Hello,

We are a service company that inspects buses, trains and aircraft cabins for their operators, and we build our own field equipment. We need a tracked robot with a manipulator arm. It should patrol gangways, look under and over seats, and pick up suspect or lost objects so that our people don't have to. We would build 30 a year. Our own technicians repair them, with hand tools.

It must drive through a 500 mm gangway. Overall it may be 1,600 mm long and, with the arm parked, 1,100 mm high. Two people lift it, so 75 kg is the limit. It should clear an 80 mm obstacle under its belly, climb single entrance steps of 200 mm and stairs of 35 degrees with the same rise, and drive at 0.8 m/s.

The arm must hold 3 kg at 900 mm from its shoulder and grip objects up to 90 mm wide. The operator's camera should sit at least 650 mm above the floor. Our consoles use Ethernet over 2.4 GHz radio, and the robot must work with them.

We need 2.5 hours on a charge at a mean draw of 250 W, and a battery change within ten minutes. The robot works outdoors between vehicles, in rain and dust, so please aim for IP54. A bystander must be able to stop every motion with one emergency stop to ISO 13850.

Parts and labour should stay under €45,000 a robot, with no more than €15,000 of tooling for the whole product.

Our workshop does welding, sheet metal, turning, milling and 3D printing. We have regular suppliers for castings, forgings, extrusions, plastic and rubber mouldings, gears, springs, circuit boards, heat treatment, grinding and coating.

Regards,
Head of field equipment

**Design reasoning**

**Getting through the gangway and up the step**

The gangway and the stairs pull against each other: one wants a narrow robot, the other a long one. I size the loads at 75 kg plus 3 kg of payload, so 765 N.

The usual layout has two main tracks with flippers beside them. My layout with one 46 mm wheel per side comes to 448 mm over the hub caps. A second wheel each side would make it 540 mm, which is too wide. So there are no main tracks: four triangular flippers carry the robot and drive it.

Each flipper turns about its drive wheel. A tip idler sits 457 mm out, which gives 1,437 mm overall when stretched. The lower idler sets the ground clearance. On the drive wheels alone, with 109 mm from axle to lug tips, the keel would be only 51 mm up. The lower idlers raise the axles to 150 mm and the keel to 92 mm.

On a 35 degree slope the pull is 765 × sin 35° = 439 N. At the belt's pitch radius of 96.8 mm that is 42 N m, or 21 N m each if only two tracks grip. A 16.5 N m gear motor through 36 and 44 teeth gives 20 N m rated, and the drive may peak at 45. At 90 rpm the belt runs at 76 × 8 mm × 1.5 rev/s = 0.91 m/s.

**Driving a wheel on a moving pivot**

A motor in each wheel would put its cables across a pivot that moves all day, and its mass outboard. I keep the motors in the hull and run a 14.8 mm shaft through the hollow flipper joint. The wheel turns on two bearings on a spindle of the flipper, so it loads the shaft with torque only. At 45 N m its 12 mm square sees about 45,000 / (0.208 × 11.92³) = 130 MPa, against 0.58 × 900 = 520 for hardened 42CrMo4; fatigue is still to be worked out.

If the front pair lifts half the robot on its tips, each flipper needs 765 / 4 × 0.457 = 87 N m. That equals the gear's rating; the drive peaks at 140. A fall onto a flipper has no such limit, so each flipper arm holds a slip clutch. Twelve spring stacks of 840 N on two faces, at friction 0.3 and 30.6 mm mean radius, slip at 185 N m. That is above the drive's peak and below the gear's limit of about 400. The encoder tube is bonded to the spindle, beyond the clutch, so the angle stays true after a slip.

The track is a bought 177-tooth 8M belt with a lugged tread cured onto its back. A fully moulded track would need cords and drive teeth in our own tool. A screw pushes the flipper frame out of its sleeve to tension the belt, and a lid clamps it.

**An arm without outside cables**

Planetary gears are cheaper, but 0.15 degrees of play is 2.6 mm at 1 m, and their centres are full. I use strain wave gears round a cable tube. The four flipper joints and the arm's six joints share one construction in three sizes, which limits the drawings, spares and set-ups that the cost aim must carry.

The links are 415 and 335 mm, with 280 mm from wrist axis to fingertips: 1,030 mm in all. The object sits 1,000 mm from the shoulder. I estimate 6 kg of arm with its centre at 0.58 m.

- Shoulder: 3 × 9.81 × 1.0 + 6 × 9.81 × 0.58 = 64 N m, against 78 rated. The brake holds 0.8 × 160 = 128.
- Elbow: 3 × 9.81 × 0.585 + 3.5 × 9.81 × 0.3 = 27.5 N m, against 31.
- Wrist pitch: 3 × 9.81 × 0.25 + 1.5 × 9.81 × 0.1 = 8.8 N m, against 10.

The links lie side by side, so the elbow can bend 150 degrees either way. Power, data and the stop line run from board to board through the tubes. Each limb has a plug in its socket, so it pulls off without unthreading cable.

The gripper uses parallel links of 52 mm, which open to 107 mm between the pads. A worm drives both sides and holds without power; at 4.8 degrees of lead vibration could loosen it, and the motor would then need a brake. At an assumed 40% efficiency the 0.9 N m motor gives 0.9 × 30 × 0.4 / 2 / 0.052 = 104 N a finger at the weakest link angle. Holding 3 kg at friction 0.5 takes 29 N.

**Hull, power and stopping**

Two 12 mm side plates of 6061 carry the flipper joints, both seats bored in one set-up. A folded 2.5 mm pan of 5052 closes the belly and a 6 mm deck the top. A welded box would need machining after it had warped.

The battery sits at the rear, against the arm at the front. It holds 25.9 V × 27 Ah = 699 Wh against 625 Wh needed. The pack lowers onto a blind-mate plug, and a peg lets it in one way only. A 490 mm mast puts the camera's centre at about 750 mm. A video server turns its picture into Ethernet, and one 2.4 GHz radio carries picture and control.

The stop button stands on the mast, 588 mm up; ISO 13850 advises at least 600, so it must rise. One contact drops the contactor; the other opens the safe-torque-off line of every track, flipper, arm and gripper drive. The brakes close. Camera and fans stay on as drawn. Two switches in series on the main board, one held on by each contact, must cut their 12 V too; they aren't in the model yet. The board must then keep it off until the reset; a lost radio link alone leaves the camera on. Computer, radio and video server always stay on.

**What thirty a year allows**

The tooling limit rules out die castings and injection mouldings. The arm's branched housings, the front housing, flipper arms and frames are milled from solid, round parts turned, thin plates laser-cut, and arm tubes sawn from stock. Grilles, gear guards and the stop housing are sintered PA12. The flipper arms and frames are 7075, most other aluminium 6061. The track gears are hobbed, case-hardened and ground. The tread mould is the one moulding tool I keep.

Strain wave gears, motors, bearings, brakes, seals, belts, battery, track servo drives, computer, radio and camera are bought.

**Building and repairing it**

Each flipper joint's gear head and motor are built on the bench and screwed together in the side plate, and the track drives follow. The pan joins the sides, the finished deck closes them, and the front housing goes on from above. Clutches are set on the bench before the flippers go on. The arm is pushed together from its base outward, and the mast comes last.

For service, the main board and the four track servo drives come down on a belly tray. A cap gives access to each driver board at shoulder, elbow, wrist and hand. The battery lid has eight screws.

**Check against the brief**

- Width 500 mm: met. 448 mm over the hub caps; the parked wrist stands 4 mm further out on one side, so 452.
- Length 1,600 and height 1,100 mm: met, 1,437 and 973.
- Mass 75 kg: my estimate is 60 kg, while a sum of the parts gives about 68. Both pass on paper, but the sum leaves only 9%, so suppliers must confirm their parts' masses; to be weighed.
- Belly clearance 80 mm: met when standing on the lower idlers, 88 under the keel's drain valves.
- Steps and stairs: to be tested. Stair edges lie 200 / sin 35° = 349 mm apart and a flipper's lower run is 302 mm, so an end can lose its edge and rock. With the lower runs turned parallel to the stairs, the belt's 62 mm radius round the idlers bridges the missing 47 mm, and the end dips by 62 − √(62² − 23.5²) = 5 mm. With two tracks gripping, the drives run slightly over their rating, so their heating over a flight must be worked out.
- Speed 0.8 m/s: met, 0.91.
- 3 kg at 900 mm: not settled. At 1,000 mm elbow and wrist have about 10% left on guessed masses, so forearm and hand must be summed from the model and weighed.
- Objects of 90 mm: met, 107.
- Camera at 650 mm: met, about 750.
- Looking under and over seats: open. The only camera stays at that height, so sight lines must be drawn, or a camera added on the hand.
- Console radio: band and Ethernet match; the link is to be tested.
- 2.5 hours: 699 / 250 = 2.8 h on paper; to be tested.
- Battery change and IP54: to be tested. Gaskets, shaft seals, filter mats and drain valves are provided.
- Emergency stop of every motion: missed until the main board has its two switches, then to be tested on the first robot. Tracks, flippers, arm and gripper stop through two channels. Camera and fans don't yet: on their unswitched supply the camera can still pan and tilt and the fans run on behind their grilles. The switches will cost the operator the picture until the reset, which must therefore be given within sight of the robot. Assessment to ISO 13850 is still to be done.
- 30 a year: the processes suit it.
- Repair with hand tools: partly met. Limbs and boards unscrew, but bearings are pressed in, so exchange units must be listed.
- €45,000 and €15,000: not costed; quotes are needed before release. Common joints, stock materials and a single mould serve both.

Some weak spots stay open. The driver boards' power bridges may run hot in long holds, so those belong on the brakes; I will measure the first set. The output encoders' magnetic field is only calculated and must be measured. The worm's bearing stack may need a shim in some grippers. The axes have no hard stops, so the controller must keep the arm off mast and tracks; stops must be added unless the risk assessment clears this. Sizes of brakes, track motors, seals and blind-mate plugs must be confirmed before ordering.

design.py (build123d, millimetres) builds the pieces and their assembly, and ends with product, the parts list, where each made piece names the folder of its shop programs. Part 1 of 5:

FILE: design.py
"""Four-flipper tracked robot with a six-axis arm, a two-finger gripper and a camera mast."""

import math
from collections import defaultdict
from functools import cache
from types import SimpleNamespace as Sizes

from build123d import *


# ---- Threads and fits
PITCH = {2.5: 0.45, 3: 0.5, 4: 0.7, 5: 0.8, 6: 1.0, 8: 1.25}
CLEAR = {2.5: 2.9, 3: 3.4, 4: 4.5, 5: 5.5, 6: 6.6}
CAP_HEAD = {2.5: 4.5, 3: 5.5, 4: 7, 5: 8.5, 6: 10}  # ISO 4762
SLIP = 0.04  # play of a pilot, taken off the shaft
BOND = 0.1  # glue line, on the diameter
TUBE_BOND = 0.3  # glue line on a drawn tube, on the diameter
TIGHT = 0.09  # interference of a press fit
CLING = 0.2  # a gap-type wave washer is so much wider than its seat when free
SHAFT_FIT, HUB_FIT = 0.01, 0.03  # interference of a bearing ring that turns: inner (k6) and outer (N7)
RING_BOND = 0.03  # play of a standing outer ring, which is bonded
PILOT = 0.02  # play of the seats that centre a gear or carry a limb, taken off the shaft
REGISTER, FREE_FIT = 0.005, 0.2  # play of a circular spline's pilots, and of the parts that these centre in their barrel
GASKET_T, SQUEEZED = 1, 0.8  # flat gaskets, as cut and as fitted
LEAD = 0.5  # lead-in chamfer
EDGE_BREAK = 0.4  # chamfer on the plates' edges that a hand meets

# ---- Hull
AXLE_X, AXLE_Z = 192.5, 150
HULL_Y = 155  # half the width
SIDE_T, PAN_T, PAN_R, DECK_T = 12, 2.5, 3, 6
BOSS_D, BOSS_H = 96, 6  # raised round each flipper joint, behind the flipper's ring
HULL_X, DECK_Z = 285, 208
SIDE_TOP = DECK_Z - DECK_T
KEEL_Z, WAIST_Z, CHIN_Z = 92, 116, 140
WAIST_X, KEEL_X0, KEEL_X1 = 80, 104, 245
BELLY = [(HULL_X, SIDE_TOP), (HULL_X, CHIN_Z), (KEEL_X1, KEEL_Z), (KEEL_X0, KEEL_Z), (WAIST_X, WAIST_Z)]
SEAM_Y, SEAM_HOLE = HULL_Y - SIDE_T / 2, 4.8  # line of the screws in the side plates' edges
PAN_SCREWS = [(50, WAIST_Z, 0, -1), (135, KEEL_Z, 0, -1), (230, KEEL_Z, 0, -1), (HULL_X, 175, 1, 0)]  # x, z and the way the head faces
DECK_SCREWS_X = (-265, -130, -45, 45, 130, 265)
PANEL_W, PANEL_H, PANEL_DEEP, FLUTE_W, FLUTE_DEEP = 128, 70, 1.5, 7, 1
EARTH_SCREWS = [(0, 199), (72, 199), (68, 178)]  # for an earthing strap and its clips, above and beside each grille
FAN, FAN_T, FAN_HOLES, FAN_HOLE, FAN_BORE, FAN_Z = 60, 15, 50, 4.3, 57, 161  # 60 mm fan
GRILLE, GRILLE_T, GRILLE_RIM, GRILLE_SLOT = 65, 1.5, 4, 2.6
FILTER_D, FILTER_T = 60, 6  # filter mat behind each grille
TRAY, TRAY_T, TRAY_WAY, CLINCH_HOLE = (154, 276), 3, (134, 244), 4.2  # the tray closes a hatch in the belly
TRAY_Z = WAIST_Z - SQUEEZED
TRAY_SCREWS = [(x, y) for x in (-72, 72) for y in (-130, -65, 0, 65, 130)] + [(0, -130), (0, 130)]
MAIN_L, MAIN_W, MAIN_T, MAIN_LIFT = 130, 90, 1.6, 9  # main board
MAIN_HOLES = [(x, y) for x in (-60, 0, 60) for y in (-40, 40)]
MAIN_PLUGS = {"switch": (57, 22), "minus": (57, 17), "arm": (58, 1), "computer": (57, -13), "radio": (57, -27), "stop": (-57, -14), "coil": (-57, 14), "mast": (-57, -28),
              **{("fan", side): (0, side * 31) for side in (-1, 1)},
              **{(kind, end, side): (end * x, side * 39) for kind, x in (("servo", 20), ("flipper", 42)) for end in (-1, 1) for side in (-1, 1)}}
SERVO, SERVO_EARS = (64, 46, 20), 54  # track servo drive
SERVO_AT = [(x, y) for x in (-33, 33) for y in (-89, 89)]
CONTACTOR, CONTACTOR_X = (44, 40, 48), -150
FUSE_BOX, FUSE_X = (44, 26, 24), -212
BUSBAR, BUSBAR_X = (60, 36, 28), 150
CHOPPER, CHOPPER_X = (50, 40, 20), 213
DIODE, DIODE_X = (40, 18, 12), -116.5  # lies across the keel
KEEL_HOLES = [(x + dx, 0) for x in (CONTACTOR_X, FUSE_X, BUSBAR_X, CHOPPER_X) for dx in (-15, 15)] + [(DIODE_X, dy) for dy in (-15, 15)]
DRAINS, DRAIN_D = [(end * 180, -34) for end in (-1, 1)], 8  # one in each keel well
CHARGE_D, CHARGE_Z = 16, 172
SWITCH_AT, SWITCH_D, SWITCH_DEEP = (58, 128), 19, 30  # far ledge

# ---- Deck boxes
BOX_Y = 110  # half the width
BATTERY_X, BATTERY_L, BATTERY_H, BATTERY_LID = -138.5, 251, 71, 5
BATTERY_BAND, BATTERY_RECESS, BATTERY_WALL, BATTERY_FLOOR = 10, 3, 4, 4
RIBS_X, RIB_W, POST_W = (-57.5, 57.5), 6, 12
BATTERY_SCREWS = [(x, y) for x in (-100, 0, 100) for y in (-85, 85)]
LID_SCREWS = [(x, s * (BOX_Y - 3.5)) for x in RIBS_X for s in (-1, 1)] + [(a * (BATTERY_L / 2 - 5), b * (BOX_Y - 5)) for a in (-1, 1) for b in (-1, 1)]
BATTERY_LEAD, FLOOR_WAY = (104, 0), 27  # hole through floor and deck
FUSE_WINDOW, FUSE_WINDOW_X = (170, 140, 12), -20  # through mat, floor and deck, over fuse and contactor
PACK, PAD_T, MAT = (234, 203, 61), 8, (230, 200, 1)
PEG_X, PEG_D, PEG_H = 78, 8, 12  # enters the pack's plug recess, so that the pack fits one way only
DOCK, DOCK_FLANGE, DOCK_SCREWS, DOCK_LEAD = (22, 30, 26), (26, 54, 3), 42, 2.5  # the plug that the pack is lowered onto
FRONT_X0, FRONT_X1, FRONT_H, FRONT_CORNER, FRONT_EDGE = -6, 272, 66, 45, 2
FRONT_WALL, FRONT_ROOF, FRONT_BOSS, FRONT_GUSSETS, FRONT_SUNK = 5, 5, 16, (26, 54), 6.5  # the gussets, rear and nose, carry the screws
FRONT_SCREWS = [(x, side * y) for x, y in ((8, 98), (226, 100), (262, 64)) for side in (-1, 1)]
HATCH_X, HATCH, HATCH_RIM = 50, (65, 80, 8), 9
HATCH_RINGS, HATCH_GROOVE = (58, 47, 36, 25), (3.5, 1)  # round ribs on the cover: its grooves' outsides, width and depth
HATCH_SCREWS = [(a * (HATCH[0] / 2 - 5), b * (HATCH[1] / 2 - 5)) for a in (-1, 1) for b in (-1, 1)]
COMPUTER, COMPUTER_AT = (90, 84, 38), (58, 48)
RADIO, RADIO_AT = (90, 54, 22), (58, -62)
MODULE_HOLES, MODULE_EAR = 98, 3
DECK_WAY, WAY_D = (58, -18), 24  # cable hole under the front housing

# ---- Hollow joints in three sizes
BUS_IN, BUS_OUT = 0, 240  # angles of a driver board's two bus plugs
LIP, SHIELD_T, STANDOFF, BRAKE_EAR, BRAKE_H, BOARD_T, CODE_H, JOINT_GAP = 1.2, 4, 16, 2, 14, 1.2, 2, 1
NUT_T, NUT_PITCH, NUT_FLAT, DIAPHRAGM_GAP, RELIEF, PILOT_H = 2.5, 0.75, 1, 0.5, 1.2, 2  # ring nut and flexspline seat on the output flange
WAVE_WASHER, NOTCH_W, FLAT, DISC_FLOAT = 0.5, 10, 0.4, 0.4
SPLINE_PILOT_H = 1.5  # on both faces of a circular spline
TUBE_HEAD, TUBE_SEAT, RING_STEP, RING_GAP = (4, 1.5), 0.5, 0.6, 0.6  # cable tube: head (wider by, high), seat (wider by), encoder ring's seat (thinner by) and that ring's gap to the board
MAGNET_DENSITY = 0.0075  # g/mm3
BUSH_PLAY, SEAL_PRESS, SEAL_SUNK = 0.1, 0.15, 0.2  # a dry bush as fitted; the rubber case of an output seal, and its depth under the face
BUS_BODY, BUS_COLLAR, BUS_NOSE = (16, 2), (19, 1), (8, 6)  # plug in the floor of a limb's socket, as diameter and length


def joint_sizes(**given):
    """Levels along a joint's axis: z = 0 is the gear housing's front face, and the output points to +z."""
    j = Sizes(**given)
    j.hub = j.bearing[0] / 2 - 0.5
    j.pitch = (j.crb[0] + j.crb[1]) / 2
    j.top = j.wall + JOINT_GAP + j.spigot[1]
    j.cross = j.top - j.spigot[1] / 2
    j.sunk = max(j.m + 0.3, 4)
    j.boss_z = -j.crb[2] - NUT_T - DIAPHRAGM_GAP
    j.spline_z = j.boss_z - j.cup
    j.motor_z = j.spline_z - j.spline_w
    j.rim_z = j.motor_z + SPLINE_PILOT_H
    j.front_z = j.motor_z - 1.8 - j.bearing[2]
    j.stack_z = j.front_z - 0.5 - j.winding
    j.stack_end = j.stack_z - j.stack
    j.shield_z = j.stack_end - j.winding - 0.7
    j.brake_z = j.shield_z - SHIELD_T
    j.rear_z = j.brake_z + LIP + WAVE_WASHER
    j.board_z = j.brake_z - BRAKE_EAR - STANDOFF
    j.shaft_end = j.board_z + 1.7
    j.tube_end = j.board_z - BOARD_T - RING_GAP - j.magnet[1]
    j.head = j.tube[0] + TUBE_HEAD[0]
    j.head_z = j.wall - TUBE_HEAD[1]
    j.seal_z = j.wall - SEAL_SUNK - j.wiper[1]
    return j


JOINTS = {  # tube_fit: the cable tube's interference in the output flange; magnet: diameter and height of the output encoder ring
    "Large": joint_sizes(gear=25, ratio=160, rated=87, od=85, pcd=75, n=12, m=4, long=55, wall=7, spline_w=10, cup=21.8, pd=63.5, boss=(40, 20, 4), boss_pcd=30, boss_n=8, boss_screw=(6, 16), dowels=[],
                         crb=(40, 65, 10), spigot=(58, 13), wiper=(65, 4), register=67, cross_m=5, cross_at=(0, 60, 120, 180, 240, 300), stator=70, stack=12, winding=5, gap_d=51, rotor_bore=40, torque=0.9, amps=4.3, can=75,
                         bearing=(25, 32, 4), number=6705, shaft_bore=19, tube=(18, 16), tube_fit=0.035, magnet=(23, 4), bush=15, seal=(26, 4), code=30, brake=(62, 0.8), posts=50, board="Large", grams=(185, 85, 150, 245, 155, 200)),
    "Medium": joint_sizes(gear=17, ratio=120, rated=31, od=60, pcd=54, n=12, m=3, long=45, wall=5.5, spline_w=6.5, cup=21, pd=43.2, boss=(27, 10, 3), boss_pcd=18, boss_n=6, boss_screw=(4, 12), dowels=[30, 150, 270],
                          crb=(25, 41, 8), spigot=(36, 11), wiper=(42, 3), register=48, cross_m=4, cross_at=(45, 135, 225, 315), stator=50, stack=14, winding=4, gap_d=35, rotor_bore=26, torque=0.42, amps=2.2, can=54,
                          bearing=(15, 24, 5), number=6802, shaft_bore=9, tube=(8, 6), tube_fit=0.025, magnet=(13, 3), bush=8, seal=(12, 3), code=20, brake=(50, 0.5), posts=35, board="Small", grams=(65, 30, 48, 135, 50, 130)),
    "Small": joint_sizes(gear=14, ratio=100, rated=10, od=52, pcd=46, n=6, m=3, long=40, wall=5.5, spline_w=6, cup=17, pd=35.6, boss=(23, 11, 2.5), boss_pcd=17, boss_n=6, boss_screw=(4, 10), dowels=[],
                         crb=(25, 41, 8), spigot=(34, 11), wiper=(38, 3), register=40, cross_m=4, cross_at=(45, 135, 225, 315), stator=40, stack=10, winding=3, gap_d=25.5, rotor_bore=17, torque=0.15, amps=1, can=43.4,
                         bearing=(12, 21, 5), number=6801, shaft_bore=9, tube=(8, 6), tube_fit=0.025, magnet=(13, 3), bush=8, seal=(12, 3), code=20, brake=(40, 0.15), posts=35, board="Small", grams=(48, 18, 30, 70, 50, 80)),
}
LARGE, MEDIUM, SMALL = JOINTS.values()
BOARDS = {"Large": (60, 20, LARGE.posts), "Small": (43, 10, SMALL.posts)}  # outside, hole, circle of the posts
POST_ANGLES, LEAD_ANGLE, BRAKE_ANGLE, LEAD_HOLE = (60, 180, 300), 135, 90, 4
HEAT_PADS = {"Large": (17.9, 4.8, 24), "Small": (11.6, 2.4, 10)}  # radius, width and length, behind the motor bridge
JOINT_TURN = 45  # a flipper joint's bus plug points up and outward
BOSS_DOWEL, BOSS_DOWEL_R = (3, 8), 9.5  # slotted spring pins, ISO 8752, which give to the holes' scatter
BARREL_D, BARREL_SEAT, BARREL_NOTCH = 88, 1.5, (24, 9)  # round a flipper joint: its depth in the motor plate, and the way for the leads

# ---- Track drive
MODULE, GEAR_TEETH, PINION_TEETH, GEAR_W, BACKLASH, ROOT_R = 2, 44, 36, 12, 0.12, 0.6
GEAR_HUB, TEETH_W = 26, 10
GEAR_CENTRES, MOTOR_RISE = MODULE * (GEAR_TEETH + PINION_TEETH) / 2, 6  # degrees above the axle
GEAR_Y, PLATE_Y, PLATE_T = 32, 45, 6
GUARD_T, GUARD_GAP, GUARD_EAR = 1.5, 1, 3  # closes over the gears, and is a third full of grease
GUARD_SCREWS = [(-50, -15), (-50, 15), (45, -26.5), (45, 26.5), (124.5, 0)]
PLATE_EDGE = [(-66, 11, 6), (-24, 51.1, 30), (104, 38.3, 24), (130, 6, 6)]  # one side, with corner radii
SHAFT_D, SQUARE, SQUARE_L, SHAFT_END = 15, 12, 11, 221.5
COLLAR_Y, COLLAR_W = PLATE_Y + 5, 1.2  # on the track shaft, between its bearing and the flipper's encoder ring
KEY = (5, 5, GEAR_W)  # DIN 6885 B
MOTOR_D, MOTOR_L, MOTOR_PILOT, MOTOR_PCD = 70, 100, 32, 52  # 48 of gear, 38 of flat motor with its encoder, 14 of brake
MOTOR_WELL = (66, 9)  # in the side plate, for the motor's brake
SHAFT_SEAT = 24 + RING_BOND  # bearing 6802
PILLAR_D, PILLARS = 12, [(45, 37), (45, -37), (-58, 0)]
PILLAR_L = HULL_Y - SIDE_T - PLATE_Y - PLATE_T

# ---- Flipper: u runs from the axle to the tip, v across it in the plane of the track
FLIPPER_TILT = 1.4
TIP, LOWER = (457, 0), (167, -85)
TRACK_Y, TRACK_W = 197, 40
TRACK_TEETH, LUG_EVERY, TRACK_PITCH = 177, 3, 8  # HTD 8M
CORD, TRACK_BACK, LUG_H, LUG_ROOT, LUG_TIP, LUG_SHIFT = 0.7, 5.2, 7, 11, 8, 8
BELT_BACK = 1.5  # behind the cord; the tread is moulded onto it
TOOTH_D, TOOTH_IN, GROOVE_D = 5, 1.6, 5.6
FLARE_D, FLARE_OUT = 8, 2.3  # arcs that open the grooves' mouths in place of the tip radii
WHEEL_TEETH, WHEEL_D, WHEEL_W, FLANGE_T = 76, 199, 46, 2.5
WHEEL_PITCH_R = WHEEL_TEETH * TRACK_PITCH / math.tau
WHEEL_Y = TRACK_Y - WHEEL_W / 2
RIM_BORE, RING_BORE, RING_PCD, RING_N = 170, 166, 179, 18
SPOKES, SPOKE_W, SPOKE_Z, WHEEL_HUB, HUB_Z = 8, 6.5, (20, 35), 58, (13.5, 36)
WHEEL_BEARING, WHEEL_SEAT, WHEEL_SPACER = (25, 37, 7), 15, 5  # 6805
CAP_D, CAP_TOP, CAP_H, CAP_PCD, CAP_FLOOR = 57, 27, 14, 46, 2
INSERT, INSERT_R, INSERT_Z = 21, 4, (1.5, 12)  # hardened, in the hub cap
IDLER_D, IDLER_TREAD, IDLER_DISH, IDLER_HOLE, IDLER_PCD, IDLER_EYE = 120, 105.4, 108, 27, 75, 20
IDLER_PITCH_R = IDLER_TREAD / 2 + TOOTH_D / 2 + TOOTH_IN
IDLER_BEARING, IDLER_LIP, AXLE_L = (12, 28, 12), 2, 28  # 3001, two rows
KEEPER_R, DISC_GAP = 17, 2.7  # two screw heads keep the bearing in the frame, behind the disc
ARM_Y, ARM_RING = HULL_Y + JOINT_GAP, 92
STRUT_W, STRUT_H = 9, 16
HEEL_U, HEEL_V = 33, 23  # blunt ends of the struts beside the side plate's boss
SLEEVE_U0, SLEEVE_U1, SLEEVE_V, SLEEVE_FLOOR, LID_U0, LID_T = 134, 232, 22, 160, 150, 3
SLEEVE_SCREWS = [(u, v) for u in (158, 180, 202, 224) for v in (-18, 18)]
SLEEVE_SLOPE, SLEEVE_NOSE, NOSE_R = (172, 27), 16, 6.5
SPINDLE_FLANGE, SPINDLE_T, SPINDLE_PCD, SPINDLE_N, SPINDLE_BORE = 74, 4, 64, 8, 17
FRAME_T, BEAM_V, BEAM_U, POST_U, BRACKET_U, KNEE_U = 14, 14, 172, (297, 327), 264, 376
BEAM_Z, LID_NIP, TENSION_L = TRACK_Y - ARM_Y, 0.1, 30  # the beam stands proud of its sleeve, so that the lid clamps it
SLEEVE_H = BEAM_Z + FRAME_T / 2 - LID_NIP
BAR, FRAME_BOSS, FRAME_DISH = (8, 36), 22, 2  # top and bottom of the lower bar, under the idlers' centres
RAIL_W, RAIL_H, RAIL_GROOVE, RAIL_PLAY = 36, 20, 3, 0.3
UPPER_RAIL, UPPER_RAIL_AT, UPPER_SCREWS = (300, 284), 253, (16, 56)
LOWER_RAIL, LOWER_SCREWS = (236, 206), (-80, 0, 80)
UPPER_SLOPE = math.asin((WHEEL_PITCH_R - IDLER_PITCH_R) / TIP[0])
LOWER_SLOPE = math.atan2(TIP[1] - LOWER[1], TIP[0] - LOWER[0])
LOWER_SPAN = math.dist(TIP, LOWER)

# ---- Slip clutch in the flipper arm's ring
HUB_D, HUB_PILOT, HUB_PCD, HUB_N, HUB_PIN = 52, (28, 3), 42, 6, (5, 12)  # on the output flange: six M6 and three spring pins hold the disc
CLUTCH_D, CLUTCH_T, CLUTCH_LIP, CLUTCH_GAP, CLUTCH_FLOOR = 70, 4, 6, 0.5, 6.5
LINING = (69.5, 53, 1)
CLUTCH_PCD, CLUTCH_N, CLUTCH_WELL, CLUTCH_PIN = 80.5, 12, (8.5, 9), (4, 12)
STACK, STACK_FREE = (8, 4.2, 4.95), 5.4  # twelve disc springs, nested in fours
DISC_Z = BOSS_H + CLUTCH_LIP + LINING[2]  # levels above the flipper arm's inner face
PLATE_Z = DISC_Z + CLUTCH_T + LINING[2]
ARM_RING_H, SPINDLE_Z = PLATE_Z - CLUTCH_GAP, PLATE_Z + CLUTCH_FLOOR
FLIPPER_Y = HULL_Y + BOSS_H - LARGE.wall  # of a flipper joint's z = 0
HUB_TOP = ARM_Y + DISC_Z - FLIPPER_Y
TUBE_NOSE, TUBE_CORD = (0.2, 3), (19, 1.5)  # a flipper's encoder tube: glue line and depth in the spindle, and its O-ring

# ---- Arm
BASE_X, SHOULDER_Z = 172, 352
FLANGE_D, FLANGE_H, FLANGE_PCD, FLANGE_N, FLANGE_SLEEVE = 140, 10, 115, 8, (92, 52)
FLANGE_SEAL = (88, 2, 7)  # O-ring: bore, cord and depth under the flange
FLANGE_Z = DECK_Z + FRONT_H + FLANGE_H
UPPER_ARM, FOREARM = 415, 335
UPPER_ANGLE, FORE_ANGLE, HAND_ANGLE = 114.5, 38.5, -7.5
BLEND = 4
# Housings with a branch: barrel, its length, the branch's place behind the front face, its diameter and its reach from the axis
TURRET = Sizes(j=LARGE, d=92, length=104, at=49, branch=86, reach=SHOULDER_Z - FLANGE_Z - JOINT_GAP, cap=14)
ELBOW = Sizes(j=MEDIUM, d=68, length=96, at=36, branch=61, reach=42, cap=12)
WRIST = Sizes(j=SMALL, d=58, length=88, at=41, branch=50, reach=36, cap=9)
HAND = Sizes(j=SMALL, d=58, length=86, at=37, branch=46, reach=46, cap=9)
CAP_WALL, CAP_SPIGOT, CAP_RING, CAP_NOTCH, CAP_ANGLES = 1.5, 9, 3, 13, (60, 180, 300)
STEM_SEAT = (10, 0.5)  # locates the slip ring in the hand cap
RING_FUSE, RING_FUSE_AT = (2.4, 7), 14  # ahead of the slip ring
SHOULDER = Sizes(j=LARGE, d=90, body=50, cone=64, collar=62, end=72, stub=80, reach=50, socket=34, screw=3)
SHOULDER_HOLLOW = (48, 32)  # diameter, and depth past the middle
CARRIER = (52, 3)  # floor of the shoulder's socket, for the bus plug
KNUCKLE = Sizes(j=MEDIUM, d=57, body=32, end=42, stub=50, reach=35, room=44)
UPPER_TUBE, FORE_TUBE, TUBE_WALL, TUBE_LAP, TUBE_HOLE, SPIGOT_WALL = 55, 47, 2, 28, 3.2, 4.35
ROLL_AT, COUPLING_L = 93, 15
SLEEVE_ANGLES, SLEEVE_SUNK = (30, 90, 150, 210, 270, 330), 0.2
UPPER_Y = -(TURRET.at + JOINT_GAP + SHOULDER.reach)
FORE_Y = UPPER_Y - (ELBOW.at + JOINT_GAP + KNUCKLE.reach)
HAND_Y = FORE_Y + WRIST.at + JOINT_GAP + HAND.reach

# ---- Gripper: s runs along the hand from the wrist's pitch axis, t across it toward a finger
HAND_TUBE, HAND_BORE, HAND_TUBE_S = 46, 40, (HAND.at + JOINT_GAP, 122)
PALM_S, PLUG_L, EAR_END = 125, 12, (147, 42.5)
SPINE_W, SPINE_END, TUNNEL_D, WHEEL_WINDOW = 22, 195, 15, 32  # the worm runs in grease inside the palm block
OUTER_PIN, INNER_PIN, LINK, LINK_ANGLE = (140, 36), (170, 21.1), 52, 18.5
PALM = [(PALM_S, 38), (131, 46), (146, 46), (176, 36), (197, 20)]
FINGER = [(-37, 11, 5), (-33, 22, 5), (12, 11, 20), (61, -13, 1.5), (61, -16, 1), (-3, -16, 1), (-5, -7, 4.5), (-12, 0, 12)]  # about the inner link's pin, with corner radii
TIP_HOLE = (50, -12.5)
JAW_X, JAW_W = 8, 30  # the step to the wide jaw
FINGER_PAD, PAD_AT = (52, 3), (34, -16)  # length and thickness
FINGER_T, LINK_T, LINK_W, LINK_PLAY, PLATE_G, PIN_D, PALM_PIN_D = 12, 3, 10, 0.3, 3, 6, 8
PIN_L = FINGER_T + 2 * LINK_T + 4 * LINK_PLAY
WORM_MODULE, WORM_D, WORM_TEETH, WORM_S, DOWEL_AT = 1, 12, 30, (160, 180), 7
WORM_RIM, WORM_HUB, WORM_BORE, WORM_FIT, WORM_WHEEL_D = 9, 24, 20, 0.055, 33
DOWEL_TURN = 90 / WORM_TEETH  # a quarter of a tooth, so that one wheel serves both sides of the worm
WORM_TIP, WORM_ROOT = WORM_D / 2 + WORM_MODULE, WORM_D / 2 - 1.25 * WORM_MODULE
WORM_HELIX = math.degrees(math.asin(WORM_MODULE / WORM_D))
WORM_TURN = 180 - (LINK_ANGLE - DOWEL_TURN + 90 + 180 / WORM_TEETH) % (360 / WORM_TEETH) * WORM_TEETH  # in mesh with the wheels as they stand
WORM_LEAD = math.pi * WORM_MODULE / math.cos(math.radians(WORM_HELIX))
GRIP_MOTOR, GRIP_PCD, GRIP_BEARING, GRIP_SEAT, GRIP_SET = (36, 54), 28, (12, 21, 7), 116, 128
GRIP_PILOT_H, TIP_BEARING, TIP_SEAT, TIP_FIT = 2, (8, 16, 5), 189, 0.006
GRIP_S = HAND_TUBE_S[1] - PLUG_L
GRIP_RANGE = (-3.5, 80)  # angle of the links, shut with the pads squeezed, and open

# ---- Mast
MAST_AT, MAST, MAST_WALL, MAST_L, CAMERA_TILT = (-229, -130), (40, 30), 2, 490, 30
FOOT, FOOT_SCREW_Z, FOOT_SCREW_X, FOOT_BORE, MAST_WAY = (35.5, 25.5, 75), 64, 12.5, 15, 13
PLUG_Z, PLUG_D, ACCESS_D = 190, 16, 6
CAMERA_PLATE, CAMERA_PLATE_T, CAMERA_SHIFT, CAMERA_PCD, CAMERA_ANGLES = 95, 4, 21, 70, (60, 120, 240, 300)
CAMERA_D, CAMERA_H, CAMERA_SLANT, BALL_D, BALL_Z = 95, 52, 16, 66, 71
SENDER, SENDER_Z, SENDER_HOLES, SENDER_PLUG_L = (44, 45, 20), 450, 22, 21
CAMERA_LEADS = (5, (38, -8)), (4, (33, -17))  # from the sender's plugs: the straight run, and where each enters the camera
AERIAL_Z, AERIAL_OUT, AERIAL_D, AERIAL_L, CLIP_Z, CLIP_SCREWS = 197, 23, 8, 281, 459, [(0, -10), (0, 10)]
AERIAL_STUD, TAPPING_PILOT = 7, 2.3
STOP_Z, STOP_BOX, STOP_EARS, STOP_PANEL, STOP_D, STOP_DEEP, STOP_WAY = 380, (32, 40, 36), 50, 3, 16, 28, 10  # emergency stop on the mast's far face


# ======== Sketches and holes that many pieces share
LOW = (Align.CENTER, Align.CENTER, Align.MIN)
HIGH = (Align.CENTER, Align.CENTER, Align.MAX)
UP, DOWN = (0, 0, 1), (0, 0, -1)


def polar(r, angle):
    return r * math.cos(math.radians(angle)), r * math.sin(math.radians(angle))


def ring_of(pcd, n, start=0):
    return [polar(pcd / 2, start + 360 * k / n) for k in range(n)]


def half_section(*corners, plane=Plane.XZ):
    """Half the section of a turned piece, from (r, z) corners; a third number is that corner's chamfer."""
    points = []
    for before, corner, after in zip(corners[-1:] + corners[:-1], corners, corners[1:] + corners[:1]):
        here = Vector(*corner[:2])
        points += [here + (Vector(*side[:2]) - here).normalized() * corner[2] for side in (before, after)] if len(corner) == 3 else [here]
    with BuildSketch(plane) as section:
        with BuildLine():
            Polyline(*points, close=True)
        make_face()
    return section.sketch


def turned(*corners):
    with BuildPart() as part:
        revolve(half_section(*corners), Axis.Z)
    return part.part


def rounded(corners, plane=Plane.XY):
    """A polygon from (x, y) corners; a third number is that corner's radius."""
    with BuildSketch(plane) as outline:
        with BuildLine():
            Polyline(*[c[:2] for c in corners], close=True)
        make_face()
        for x, y, r in (c for c in corners if len(c) == 3):
            fillet(outline.vertices().sort_by_distance((x, y, 0))[0], r)
    return outline.sketch


def on_face(points, z, way=UP):
    return [Plane((x, y, z), z_dir=way).location for x, y in points]


def round_about(r, angles, z):
    """Places on a cylinder about Z, each facing outward."""
    return [Plane((*polar(r, a), z), x_dir=UP, z_dir=(*polar(1, a), 0)).location for a in angles]


def drilled(places, d, depth):
    with Locations(*places):
        Cylinder(d / 2, depth, align=HIGH, mode=Mode.SUBTRACT)


def tapped(places, m, depth):
    """Blind threads, with the core hole three pitches deeper."""
    drilled(places, m, depth)
    drilled(places, m - PITCH[m], depth + 3 * PITCH[m])


def counterbored(places, m, depth, sunk):
    drilled(places, CLEAR[m], depth)
    drilled(places, CAP_HEAD[m] + 0.5, sunk)


def countersunk(places, m, depth, sunk=0.0):
    """For ISO 10642 heads that lie sunk below the face."""
    r, hole = 1.12 * m + sunk, CLEAR[m] / 2
    for place in places:
        revolve(half_section((0, 0.5), (r + 0.5, 0.5), (hole, hole - r), (hole, -depth), (0, -depth), plane=Plane(place * Rot(90, 0, 0))), Axis(place), mode=Mode.SUBTRACT)


def deep_sunk(places, m, depth, sunk):
    """For ISO 10642 heads, in a seat that is sunk into the 118 degree floor of a drilled well."""
    r, hole = round(2.24 * m + 0.3, 1) / 2, CLEAR[m] / 2
    rim = sunk + 1.12 * m - (r - 1)
    for place in places:
        revolve(half_section((0, 0.5), (r, 0.5), (r, 0.6 - rim), (r - 1, -rim), (hole, hole - r + 1 - rim), (hole, -depth), (0, -depth), plane=Plane(place * Rot(90, 0, 0))), Axis(place), mode=Mode.SUBTRACT)


def seat(place, d, depth, lead=LEAD):
    """A bore with a lead-in chamfer."""
    drilled([place], d, depth)
    with Locations(place):
        Cone(d / 2 - 0.2, d / 2 + lead, lead + 0.2, align=HIGH, mode=Mode.SUBTRACT)


def gear_outline(module, teeth, backlash, root_radius=0, shift=0, span=None):
    """Involute teeth of 20 degrees, the first on +x; span is the radii of root and tip, where they are not standard."""
    pitch, angle = module * teeth / 2, math.radians(20)
    base, (root, tip) = pitch * math.cos(angle), span or (pitch - 1.25 * module, pitch + module)
    involute = lambda a: math.tan(a) - a
    half = lambda r: math.degrees((math.pi * module / 2 + 2 * shift * math.tan(angle) - backlash) / (2 * pitch) + involute(angle) - involute(math.acos(min(base / r, 1))))
    radii = [root, (root + tip) / 2, tip]
    with BuildSketch() as outline:
        with BuildLine():
            for a in (360 * k / teeth for k in range(teeth)):
                ThreePointArc(*[polar(r, a - half(r)) for r in radii])
                Line(polar(tip, a - half(tip)), polar(tip, a + half(tip)))
                ThreePointArc(*[polar(r, a + half(r)) for r in radii])
                Line(polar(root, a + half(root)), polar(root, a + 360 / teeth - half(root)))
        make_face()
        if root_radius:
            fillet([v for v in outline.vertices() if math.hypot(v.X, v.Y) < root + 0.01], root_radius)
    return outline.sketch


# ======== Hull
def belly_line(inset):
    """The hull's lower outline from the front top round to the rear top, moved inward."""
    line = [Vector(p) for p in BELLY + [(-x, z) for x, z in reversed(BELLY)]]
    normals = [(b - a).normalized().rotate(Axis.Z, -90) for a, b in zip(line, line[1:])]
    moved = [p + (m + n) * (inset / (1 + m.dot(n))) for p, m, n in zip(line, normals[:1] + normals, normals + normals[-1:])]
    return [(p.X, p.Y) for p in moved]


def with_radii(line, convex, concave):
    return [line[0], *[(*p, concave if k in (4, 5) else convex) for k, p in enumerate(line[1:-1], 1)], line[-1]]


def drive_point(end, u, v):
    """A point of a motor plate (u from the axle toward the motor) in the hull's x and z."""
    du, dv = polar(1, MOTOR_RISE)
    return end * (AXLE_X - u * du + v * dv), AXLE_Z + u * dv + v * du


@cache
def make_side_plate():
    axles, face = [(end * AXLE_X, AXLE_Z) for end in (-1, 1)], SIDE_T + BOSS_H
    with BuildPart() as plate:
        extrude(rounded(with_radii(belly_line(PAN_T), 6, 5.2)), SIDE_T, dir=UP)
        with BuildSketch(Plane.XY.offset(SIDE_T)):  # sunk panel round the grille
            with Locations((0, FAN_Z)):
                RectangleRounded(PANEL_W, PANEL_H, FLUTE_W / 2)
        extrude(amount=-PANEL_DEEP, mode=Mode.SUBTRACT)
        chamfer(plate.edges().group_by(Axis.Z)[-1], EDGE_BREAK)
        with BuildSketch(Plane.XY.offset(SIDE_T - PANEL_DEEP)):  # a flute down each of its ends
            with Locations(*[(end * (PANEL_W - FLUTE_W) / 2, FAN_Z) for end in (-1, 1)]):
                SlotOverall(PANEL_H, FLUTE_W, rotation=90)
        extrude(amount=-FLUTE_DEEP, mode=Mode.SUBTRACT)
        drilled(on_face([(0, FAN_Z)], SIDE_T), FAN_BORE, SIDE_T)
        drilled(on_face([(0, FAN_Z)], SIDE_T), FILTER_D, PANEL_DEEP + FILTER_T)
        drilled(on_face([(x, FAN_Z + y) for x, y in ring_of(FAN_HOLES * 2**0.5, 4, 45)], SIDE_T), CLEAR[4], SIDE_T)
        tapped(on_face(EARTH_SCREWS, SIDE_T), 3, 7)
        with Locations(*on_face(axles, SIDE_T)):
            Cylinder(BOSS_D / 2, BOSS_H, align=LOW)
        for place, (x, z) in zip(on_face(axles, 0, DOWN), axles):  # seats of the flipper joints and their seals
            seat(place, LARGE.od, face - LARGE.wall)
            seat(place * Pos(0, 0, LARGE.wall - face), LARGE.spigot[0] + 0.5, LARGE.wall)
            seat(Location((x, z, face)), LARGE.wiper[0], LARGE.wall - LARGE.seal_z, 0.3)
            counterbored(on_face([(x + a, z + b) for a, b in ring_of(LARGE.pcd, LARGE.n, JOINT_TURN + 180 / LARGE.n)], face), LARGE.m, face, LARGE.sunk)
        drilled(on_face([drive_point(end, GEAR_CENTRES, 0) for end in (-1, 1)], 0, DOWN), *MOTOR_WELL)
        countersunk(on_face([drive_point(end, *p) for end in (-1, 1) for p in PILLARS], SIDE_T), 5, SIDE_T)
        tapped([Plane((x, SIDE_TOP, SIDE_T / 2), z_dir=(0, 1, 0)).location for x in DECK_SCREWS_X], 4, 9)
        tapped([Plane((end * (x - a * PAN_T), z - b * PAN_T, SIDE_T / 2), z_dir=(end * a, b, 0)).location for x, z, a, b in PAN_SCREWS for end in (-1, 1)], 4, 9)
    return plate.part


def pan_screw_places():
    return [Plane((end * x, y, z), z_dir=(end * a, 0, b)).location for x, z, a, b in PAN_SCREWS for end in (-1, 1) for y in (-SEAM_Y, SEAM_Y)]


@cache
def make_belly_pan():
    outside, inside = with_radii(belly_line(0), PAN_R + PAN_T, PAN_R), with_radii(belly_line(PAN_T), PAN_R, PAN_R + PAN_T)
    with BuildPart() as pan:
        extrude(rounded(outside + inside[::-1], Plane.XZ), HULL_Y, both=True)
        chamfer(pan.edges().filter_by(Plane.XZ), EDGE_BREAK)
        drilled(pan_screw_places(), SEAM_HOLE, PAN_T)
        drilled(on_face(KEEL_HOLES, KEEL_Z, DOWN), CLEAR[4], PAN_T)
        drilled(on_face(DRAINS, KEEL_Z, DOWN), DRAIN_D, PAN_T)
        with BuildSketch(Plane.XY.offset(WAIST_Z)):  # hatch, with the holes for its clinch nuts
            RectangleRounded(*TRAY_WAY, 4)
            with Locations(*TRAY_SCREWS):
                Circle(CLINCH_HOLE / 2)
        extrude(amount=PAN_T, mode=Mode.SUBTRACT)
        drilled([Plane((-HULL_X, 0, CHARGE_Z), z_dir=(-1, 0, 0)).location], CHARGE_D + 0.4, PAN_T)
    return pan.part


def module_holes():
    return [(x + dx * MODULE_HOLES / 2, y) for x, y in (COMPUTER_AT, RADIO_AT) for dx in (-1, 1)]


def foot_holes(x=0, y=0):
    return [(x + dx * FOOT_SCREW_X, y) for dx in (-1, 1)]


def dock_holes(x=0):
    return [(x + BATTERY_LEAD[0], BATTERY_LEAD[1] + dy * DOCK_SCREWS / 2) for dy in (-1, 1)]


@cache
def make_deck():
    with BuildPart() as deck:
        with BuildSketch():
            RectangleRounded(2 * HULL_X, 2 * HULL_Y, 3)
            with Locations((BATTERY_X + FUSE_WINDOW_X, 0)):  # windows under the boxes
                RectangleRounded(*FUSE_WINDOW, mode=Mode.SUBTRACT)
            with Locations((BASE_X + 8, 0)):
                RectangleRounded(130, 130, 24, mode=Mode.SUBTRACT)
        extrude(amount=DECK_T)
        chamfer(deck.edges().filter_by(Plane.XY), EDGE_BREAK)
        for point, d in (((BATTERY_X + BATTERY_LEAD[0], BATTERY_LEAD[1]), WAY_D), (DECK_WAY, WAY_D), (MAST_AT, MAST_WAY), (SWITCH_AT, SWITCH_D + 0.2)):
            drilled(on_face([point], DECK_T), d, DECK_T)
        countersunk(on_face([(x, y) for x in DECK_SCREWS_X for y in (-SEAM_Y, SEAM_Y)], DECK_T), 4, DECK_T)
        drilled(on_face([(BATTERY_X + x, y) for x, y in BATTERY_SCREWS] + dock_holes(BATTERY_X) + module_holes(), DECK_T), 4, DECK_T)
        drilled(on_face(FRONT_SCREWS, DECK_T), 5, DECK_T)
        drilled(on_face(foot_holes(*MAST_AT), DECK_T), CLEAR[6], DECK_T)
    return deck.part


@cache
def make_grille():
    with BuildPart() as grille:
        with BuildSketch():
            RectangleRounded(GRILLE, GRILLE, 1.5)
        extrude(amount=GRILLE_RIM)
        drilled(on_face([(0, 0)], GRILLE_RIM), FILTER_D, GRILLE_RIM - GRILLE_T)
        with BuildSketch():
            for k in range(5):  # rings of slots, held by ribs and a twin bar
                Circle(FILTER_D / 2 - 1 - 4 * k)
                Circle(FILTER_D / 2 - 1 - 4 * k - GRILLE_SLOT, mode=Mode.SUBTRACT)
            with PolarLocations(0, 4, angular_range=180):
                Rectangle(GRILLE, 2, mode=Mode.SUBTRACT)
            Rectangle(GRILLE, 6, mode=Mode.SUBTRACT)
            with PolarLocations(20, 2):
                SlotOverall(18, 2)
        extrude(amount=GRILLE_T, mode=Mode.SUBTRACT)
        drilled(on_face(ring_of(FAN_HOLES * 2**0.5, 4, 45), GRILLE_RIM), CLEAR[4], GRILLE_RIM)
        drilled(on_face(ring_of(FAN_HOLES * 2**0.5, 4, 45), GRILLE_RIM), 8.2, GRILLE_RIM - GRILLE_T)
    return grille.part


def servo_holes(x=0, y=0):
    return [(x, y + dy * SERVO_EARS / 2) for dy in (-1, 1)]


@cache
def make_tray():
    with BuildPart() as tray:
        with BuildSketch():
            RectangleRounded(*TRAY, 5)
        extrude(amount=TRAY_T)
        countersunk(on_face(TRAY_SCREWS, 0, DOWN), 3, TRAY_T)
        drilled(on_face(MAIN_HOLES, TRAY_T), CLINCH_HOLE, TRAY_T)
        drilled(on_face([p for at in SERVO_AT for p in servo_holes(*at)], TRAY_T), 3, TRAY_T)
    return tray.part


def flat_gasket(outside, inside, screws):
    with BuildPart() as gasket:
        with BuildSketch():
            RectangleRounded(*outside)
            RectangleRounded(*inside, mode=Mode.SUBTRACT)
            with Locations(*screws):
                Circle(CLEAR[3] / 2, mode=Mode.SUBTRACT)
        extrude(amount=GASKET_T)
    return gasket.part


@cache
def make_tray_gasket():
    return flat_gasket((*TRAY, 5), (*TRAY_WAY, 4), TRAY_SCREWS)


@cache
def make_main_board():
    with BuildPart() as board:
        with BuildSketch():
            Rectangle(MAIN_L, MAIN_W)
            with Locations(*MAIN_HOLES):
                Circle(1.6, mode=Mode.SUBTRACT)
        extrude(amount=MAIN_T)
    return board.part


@cache
def make_battery_box():
    length, width = BATTERY_L - 2 * BATTERY_RECESS, 2 * (BOX_Y - BATTERY_RECESS)
    edges = [-BATTERY_L / 2 + POST_W, *[x + s * RIB_W / 2 for x in RIBS_X for s in (-1, 1)], BATTERY_L / 2 - POST_W]
    with BuildPart() as box:
        with BuildSketch():
            RectangleRounded(BATTERY_L, 2 * BOX_Y, 4)
        extrude(amount=BATTERY_H)
        with BuildSketch(Plane.XY.offset(BATTERY_BAND)):  # sunk panels between the ribs
            for a, b in zip(edges[::2], edges[1::2]):
                with Locations(((a + b) / 2, width / 2 + 10), ((a + b) / 2, -width / 2 - 10)):
                    RectangleRounded(b - a + 4, 20, 8.5)
            with Locations((length / 2 + 10, 0), (-length / 2 - 10, 0)):
                RectangleRounded(20, 2 * (BOX_Y - POST_W) + 4, 8.5)
        extrude(amount=BATTERY_H, mode=Mode.SUBTRACT)
        with BuildSketch(Plane.XY.offset(BATTERY_FLOOR)):
            RectangleRounded(length - 2 * BATTERY_WALL, width - 2 * BATTERY_WALL, 12)
        extrude(amount=BATTERY_H, mode=Mode.SUBTRACT)
        with Locations((PEG_X, 0, BATTERY_FLOOR)):
            Cylinder(PEG_D / 2, PEG_H, align=LOW)
        countersunk(on_face(BATTERY_SCREWS, BATTERY_FLOOR), 4, BATTERY_FLOOR)
        drilled(on_face([BATTERY_LEAD], BATTERY_FLOOR), FLOOR_WAY, BATTERY_FLOOR)
        drilled(on_face(dock_holes(), BATTERY_FLOOR), CLEAR[4], BATTERY_FLOOR)
        with BuildSketch():
            with Locations((FUSE_WINDOW_X, 0)):
                RectangleRounded(*FUSE_WINDOW)
        extrude(amount=BATTERY_FLOOR, mode=Mode.SUBTRACT)
        tapped(on_face(LID_SCREWS, BATTERY_H), 3, 7)
    return box.part


@cache
def make_battery_gasket():
    inset = BATTERY_RECESS + BATTERY_WALL
    return flat_gasket((BATTERY_L, 2 * BOX_Y, 4), (BATTERY_L - 2 * inset, 2 * (BOX_Y - inset), 12), LID_SCREWS)


@cache
def make_battery_lid():
    with BuildPart() as lid:
        with BuildSketch():
            RectangleRounded(BATTERY_L + 2, 2 * BOX_Y + 3, 5)
        extrude(amount=BATTERY_LID)
        chamfer(lid.edges().filter_by(Plane.XY), EDGE_BREAK)
        countersunk(on_face(LID_SCREWS, BATTERY_LID), 3, BATTERY_LID)
    return lid.part


@cache
def make_battery_pad():
    with BuildPart() as pad:
        with BuildSketch():
            RectangleRounded(PACK[0] - 40, PACK[1] - 40, 10)
        extrude(amount=PAD_T)
    return pad.part


@cache
def make_battery_mat():
    with BuildPart() as mat:
        with BuildSketch():
            RectangleRounded(*MAT[:2], 10)
            with Locations((FUSE_WINDOW_X, 0)):
                RectangleRounded(*FUSE_WINDOW, mode=Mode.SUBTRACT)
            with Locations((PEG_X - PEG_D, 0)):  # round the peg and the plug
                RectangleRounded(MAT[0] / 2, DOCK_FLANGE[1] + 6, 6, align=(Align.MIN, Align.CENTER), mode=Mode.SUBTRACT)
        extrude(amount=MAT[2])
    return mat.part


def front_outline(inset, nose, rear):
    """nose and rear are the corners of one side, as (cut-off, radius)."""
    x0, x1, y = FRONT_X0 + inset, FRONT_X1 - inset, BOX_Y - inset
    side = list(dict.fromkeys([(x1, y - nose[0], nose[1]), (x1 - nose[0], y, nose[1]), (x0 + rear[0], y, rear[1]), (x0, y - rear[0], rear[1])]))
    return rounded(side + [(x, -y, r) for x, y, r in reversed(side)])

@cache
def make_front_housing():
    with BuildPart() as housing:
        extrude(front_outline(0, (FRONT_CORNER, 24), (0, 5)), FRONT_H)
        chamfer(housing.edges().group_by(Axis.Z)[-1], FRONT_EDGE)
        extrude(front_outline(FRONT_WALL, (FRONT_GUSSETS[1], 16), (FRONT_GUSSETS[0], 12)), FRONT_H - FRONT_ROOF, mode=Mode.SUBTRACT)
        with Locations((BASE_X, 0, FRONT_H - FRONT_ROOF)):  # boss under the arm flange
            Cylinder(FLANGE_PCD / 2 + 8, FRONT_BOSS - FRONT_ROOF, align=HIGH)
        seat(Location((BASE_X, 0, FRONT_H)), FLANGE_SLEEVE[0], FRONT_BOSS)
        tapped(on_face([(BASE_X + x, y) for x, y in ring_of(FLANGE_PCD, FLANGE_N, 180 / FLANGE_N)], FRONT_H), 6, 10)
        with BuildSketch(Plane.XY.offset(FRONT_H)):
            with Locations((HATCH_X, 0)):
                RectangleRounded(HATCH[0] - 2 * HATCH_RIM, HATCH[1] - 2 * HATCH_RIM, 8)
        extrude(amount=-FRONT_ROOF, mode=Mode.SUBTRACT)
        drilled(on_face([(HATCH_X + x, y) for x, y in HATCH_SCREWS], FRONT_H), 3, FRONT_ROOF)
        counterbored(on_face(FRONT_SCREWS, FRONT_H), 5, FRONT_H, FRONT_SUNK)
    return housing.part


@cache
def make_service_cover():
    with BuildPart() as cover:
        with BuildSketch():
            RectangleRounded(*HATCH[:2], 4)
        extrude(amount=HATCH[2])
        chamfer(cover.edges().group_by(Axis.Z)[-1], 1)
        with BuildSketch():
            RectangleRounded(HATCH[0] - 2 * HATCH_RIM, HATCH[1] - 2 * HATCH_RIM, 8)
        extrude(amount=HATCH[2] - 3, mode=Mode.SUBTRACT)
        with BuildSketch(Plane.XY.offset(HATCH[2])):
            for d in HATCH_RINGS:
                Circle(d / 2)
                Circle(d / 2 - HATCH_GROOVE[0], mode=Mode.SUBTRACT)
        extrude(amount=-HATCH_GROOVE[1], mode=Mode.SUBTRACT)
        counterbored(on_face(HATCH_SCREWS, HATCH[2]), 3, HATCH[2], 3)
    return cover.part


@cache
def make_cover_gasket():
    return flat_gasket((*HATCH[:2], 4), (HATCH[0] - 2 * HATCH_RIM, HATCH[1] - 2 * HATCH_RIM, 8), HATCH_SCREWS)


# ======== Track drive
@cache
def make_motor_plate():
    motor = (GEAR_CENTRES, 0)
    with BuildPart() as plate:
        extrude(rounded([(u, -v, r) for u, v, r in PLATE_EDGE] + PLATE_EDGE[::-1]), PLATE_T)
        with BuildSketch():  # takes the end of the joint barrel
            Circle((BARREL_D + BOND) / 2)
            Circle(BARREL_D / 2 - 24, mode=Mode.SUBTRACT)
        extrude(amount=BARREL_SEAT, mode=Mode.SUBTRACT)
        seat(Location((0, 0, PLATE_T)), SHAFT_SEAT, 5)
        drilled(on_face([(0, 0)], PLATE_T), 21, PLATE_T)
        drilled(on_face([motor], PLATE_T), MOTOR_PILOT, PLATE_T)
        drilled(on_face(PILLARS, PLATE_T), CLEAR[5], PLATE_T)
        drilled(on_face(GUARD_SCREWS, PLATE_T), 3, PLATE_T)
        countersunk(on_face([(GEAR_CENTRES + a, b) for a, b in ring_of(MOTOR_PCD, 4, 45)], PLATE_T), 5, PLATE_T)
    return plate.part


@cache
def make_gear_guard():
    """z = 0 lies on the motor plate; two domes cover the hubs and the shaft ends."""
    floor, dome = PLATE_Y - GEAR_Y - GEAR_W + TEETH_W + GUARD_GAP, PLATE_Y - GEAR_Y + 2.5 + GUARD_GAP
    with BuildPart() as guard:
        with Locations(*GUARD_SCREWS):
            Cylinder(4.5, GUARD_EAR, align=LOW)
        for wall, mode in ((GUARD_T, Mode.ADD), (0, Mode.SUBTRACT)):
            for u, teeth in ((0, GEAR_TEETH), (GEAR_CENTRES, PINION_TEETH)):
                with Locations((u, 0)):
                    Cylinder(MODULE * (teeth / 2 + 1) + GUARD_GAP + wall, floor + wall, align=LOW, mode=mode)
                    Cylinder(GEAR_HUB / 2 + GUARD_GAP + wall, dome + wall, align=LOW, mode=mode)
        drilled(on_face(GUARD_SCREWS, GUARD_EAR), CLEAR[3], GUARD_EAR)
    return guard.part


@cache
def make_joint_barrel():
    """Covers a flipper joint's motor, brake and driver board, and centres the motor plate on its gear housing."""
    front, rear = HULL_Y - SIDE_T - FLIPPER_Y, PLATE_Y + PLATE_T - BARREL_SEAT + 0.2 - FLIPPER_Y
    with BuildPart() as barrel:
        revolve(half_section((LARGE.od / 2, rear, LEAD), (BARREL_D / 2, rear), (BARREL_D / 2, front), (LARGE.od / 2, front, LEAD)), Axis.Z)
        with Locations((BARREL_D / 2, 0, rear)):  # closed with silicone round the leads
            Box(20, *BARREL_NOTCH, align=LOW, mode=Mode.SUBTRACT)
    return barrel.part


@cache
def make_pillar():
    with BuildPart() as pillar:
        revolve(half_section((0, 0), (PILLAR_D / 2, 0, LEAD), (PILLAR_D / 2, PILLAR_L, LEAD), (0, PILLAR_L)), Axis.Z)
        tapped(on_face([(0, 0)], 0, DOWN) + on_face([(0, 0)], PILLAR_L), 5, 11)
    return pillar.part


def spur_gear(teeth):
    extrude(Pos(0, 0, GEAR_W - TEETH_W) * gear_outline(MODULE, teeth, BACKLASH, ROOT_R), TEETH_W)
    Cylinder(GEAR_HUB / 2, GEAR_W, align=LOW)
    drilled([Location((0, 0, GEAR_W))], SHAFT_D, GEAR_W)
    Box(SHAFT_D / 2 + 2.3, KEY[0], GEAR_W, align=(Align.MIN, Align.CENTER, Align.MIN), mode=Mode.SUBTRACT)


@cache
def make_track_gear():
    with BuildPart() as gear:
        spur_gear(GEAR_TEETH)
        drilled(on_face(ring_of(53, 6, 30), GEAR_W), 18, GEAR_W)
    return gear.part


@cache
def make_track_pinion():
    with BuildPart() as pinion:
        spur_gear(PINION_TEETH)
    return pinion.part


@cache
def make_gear_washer():
    with BuildPart() as washer:
        Cylinder(9, PLATE_Y - GEAR_Y - GEAR_W, align=LOW)
        Hole(SHAFT_D / 2 + 0.1)
    return washer.part


def key_seat(z):
    """Runs out at the shaft's end; washer and circlip keep the key in."""
    with BuildSketch(Plane.YZ.offset(SHAFT_D / 2 - 3)) as slot:
        with Locations((0, z)):
            SlotCenterToCenter(KEY[2] + 3, KEY[0], rotation=90)
    return slot.sketch


@cache
def make_track_shaft():
    """z is the distance from the robot's middle plane."""
    r = (SHAFT_D - 0.02) / 2
    with BuildPart() as shaft:
        revolve(half_section((0, GEAR_Y - 2.6), (r, GEAR_Y - 2.6, LEAD), (r, GEAR_Y - 1.1), (7.15, GEAR_Y - 1.1), (7.15, GEAR_Y), (r, GEAR_Y), (r, COLLAR_Y), (8.9, COLLAR_Y), (8.9, COLLAR_Y + COLLAR_W),
                             (7.4, COLLAR_Y + COLLAR_W), (7.4, SHAFT_END, LEAD), (0, SHAFT_END)), Axis.Z)
        extrude(key_seat(GEAR_Y + GEAR_W / 2 - 1.5), 4, mode=Mode.SUBTRACT)
        with BuildSketch(Plane.XY.offset(SHAFT_END)):  # hardened square that drives the hub cap's insert
            Circle(SHAFT_D)
            Rectangle(SQUARE - 0.08, SQUARE - 0.08, mode=Mode.SUBTRACT)
        extrude(amount=-SQUARE_L, mode=Mode.SUBTRACT)
    return shaft.part


# ======== Flipper
@cache
def make_flipper_arm():
    r = ARM_RING / 2
    with BuildPart() as arm:
        extrude(rounded([(8, -r + 1), (SLEEVE_U0, -SLEEVE_V), (SLEEVE_U1, -SLEEVE_V), (SLEEVE_U1, SLEEVE_V), (SLEEVE_U0, SLEEVE_V), (8, r - 1)]), STRUT_H)
        extrude(rounded([(r + 1, -r + STRUT_W + 8, 5.5), (SLEEVE_U0 - 3, -SLEEVE_V + STRUT_W, 5.5), (SLEEVE_U0 - 3, SLEEVE_V - STRUT_W, 5.5), (r + 1, r - STRUT_W - 8, 5.5)]), STRUT_H, mode=Mode.SUBTRACT)
        Cylinder(r, ARM_RING_H, align=LOW)
        extrude(rounded([(SLEEVE_U0 - 3, STRUT_H - 1), (SLEEVE_U1, STRUT_H - 1), (SLEEVE_U1, SLEEVE_H), (LID_U0, SLEEVE_H), (LID_U0, STRUT_H + SLEEVE_NOSE, NOSE_R), (SLEEVE_U0, STRUT_H, NOSE_R), (SLEEVE_U0 - 3, STRUT_H)], Plane.XZ),
                SLEEVE_V, both=True)
        extrude(rounded([(SLEEVE_SLOPE[0], 0), (SLEEVE_U1, 0), (SLEEVE_U1, SLEEVE_SLOPE[1])], Plane.XZ), SLEEVE_V, both=True, mode=Mode.SUBTRACT)
        extrude(rounded([(SLEEVE_FLOOR, -BEAM_V - 0.05, 4.5), (SLEEVE_U1, -BEAM_V - 0.05), (SLEEVE_U1, BEAM_V + 0.05), (SLEEVE_FLOOR, BEAM_V + 0.05, 4.5)], Plane.XY.offset(BEAM_Z - FRAME_T / 2)), FRAME_T, mode=Mode.SUBTRACT)
        tapped(on_face(SLEEVE_SCREWS, SLEEVE_H), 3, 8)
        drilled([Plane((LID_U0, 0, BEAM_Z), z_dir=(-1, 0, 0)).location], 8, SLEEVE_FLOOR - LID_U0)  # tension screw
        with BuildSketch():  # clears the side plate's boss, and opens square into the flanks and the window
            Circle(BOSS_D / 2 + JOINT_GAP)
            Rectangle(2 * HEEL_U, ARM_RING)
            Rectangle(BOSS_D, 2 * HEEL_V)
        extrude(amount=BOSS_H, mode=Mode.SUBTRACT)
        drilled([Location((0, 0, ARM_RING_H))], LINING[1], ARM_RING_H)
        seat(Location((0, 0, ARM_RING_H)), CLUTCH_D, ARM_RING_H - BOSS_H - CLUTCH_LIP)
        drilled(on_face(clutch_screws(), BOSS_H, DOWN), CLEAR[4], ARM_RING_H)
        drilled(on_face(clutch_screws(), BOSS_H, DOWN), *CLUTCH_WELL)
        drilled(on_face(clutch_pins(), ARM_RING_H), CLUTCH_PIN[0] + 0.1, CLUTCH_PIN[1] / 2 + CLUTCH_GAP)  # blind, so that the dowels are captive
    return arm.part


def clutch_screws():
    return ring_of(CLUTCH_PCD, CLUTCH_N, 180 / CLUTCH_N)


def clutch_pins():
    return ring_of(CLUTCH_PCD, 3, 60)


def hub_screws():
    return ring_of(HUB_PCD, HUB_N, 180 / HUB_N)


def hub_pins():
    return ring_of(HUB_PCD, 3)


def spindle_screws():
    return ring_of(SPINDLE_PCD, SPINDLE_N, 180 / SPINDLE_N)


@cache
def make_clutch_disc():
    """Pinned and screwed to the output flange; the flipper arm slips round its rim."""
    with BuildPart() as disc:
        revolve(half_section((HUB_PILOT[0] / 2, 0, 0.3), ((CLUTCH_D - SLIP) / 2, 0, 0.3), ((CLUTCH_D - SLIP) / 2, CLUTCH_T), (HUB_PILOT[0] / 2, CLUTCH_T)), Axis.Z)
        drilled(on_face(hub_screws(), CLUTCH_T), CLEAR[6], CLUTCH_T)
        drilled(on_face(hub_pins(), CLUTCH_T), HUB_PIN[0], CLUTCH_T)
    return disc.part


@cache
def make_pressure_plate():
    """z = 0 lies on its lining. The disc's screws are driven through its bore, which the spindle then closes."""
    top, pin = CLUTCH_FLOOR + SPINDLE_T, CLUTCH_PIN[1] / 2
    with BuildPart() as plate:
        revolve(half_section((LINING[1] / 2, 0), (ARM_RING / 2, 0), (ARM_RING / 2, top, LEAD), (SPINDLE_FLANGE / 2, top, LEAD), (SPINDLE_FLANGE / 2, CLUTCH_FLOOR), (LINING[1] / 2, CLUTCH_FLOOR)), Axis.Z)
        drilled(on_face(spindle_screws(), CLUTCH_FLOOR), 4, CLUTCH_FLOOR)
        tapped(on_face(clutch_screws(), 0, DOWN), 4, 7.2)
        drilled(on_face(clutch_pins(), 0, DOWN), CLUTCH_PIN[0], pin)
        drilled(on_face(clutch_pins(), 0, DOWN), CLUTCH_PIN[0] - 0.2, pin + 2)
    return plate.part


@cache
def make_sleeve_lid():
    with BuildPart() as lid:
        with BuildSketch():
            with Locations(((LID_U0 + SLEEVE_U1) / 2, 0)):
                RectangleRounded(SLEEVE_U1 - LID_U0, 2 * SLEEVE_V, 1.5)
            with Locations(*SLEEVE_SCREWS):
                Circle(CLEAR[3] / 2, mode=Mode.SUBTRACT)
        extrude(amount=LID_T)
    return lid.part


def under_bar(along, below):
    """A point measured along the line from the lower idler to the tip, and square below it."""
    c, s = math.cos(LOWER_SLOPE), math.sin(LOWER_SLOPE)
    return LOWER[0] + along * c + below * s, LOWER[1] + along * s - below * c


def under_run(along, below):
    """A point measured along the upper run of the track from the drive wheel, and below the face of its rail."""
    c, s, r = math.cos(UPPER_SLOPE), math.sin(UPPER_SLOPE), WHEEL_PITCH_R - TOOTH_IN - TOOTH_D / 2 - RAIL_PLAY - below
    return along * c + r * s, -along * s + r * c


def rail_places():
    """The upper and the lower rail, each with z out of its sliding face."""
    upper = Plane((*under_run(UPPER_RAIL_AT, 0), 0), x_dir=(math.cos(UPPER_SLOPE), -math.sin(UPPER_SLOPE), 0), z_dir=(math.sin(UPPER_SLOPE), math.cos(UPPER_SLOPE), 0))
    lower = Plane((*under_bar(LOWER_SPAN / 2, BAR[1] + lower_rail_h() - RAIL_GROOVE), 0), x_dir=(math.cos(LOWER_SLOPE), math.sin(LOWER_SLOPE), 0), z_dir=(math.sin(LOWER_SLOPE), -math.cos(LOWER_SLOPE), 0))
    return upper.location, lower.location


def lower_rail_h():
    return IDLER_TREAD / 2 - RAIL_PLAY - BAR[1] + RAIL_GROOVE
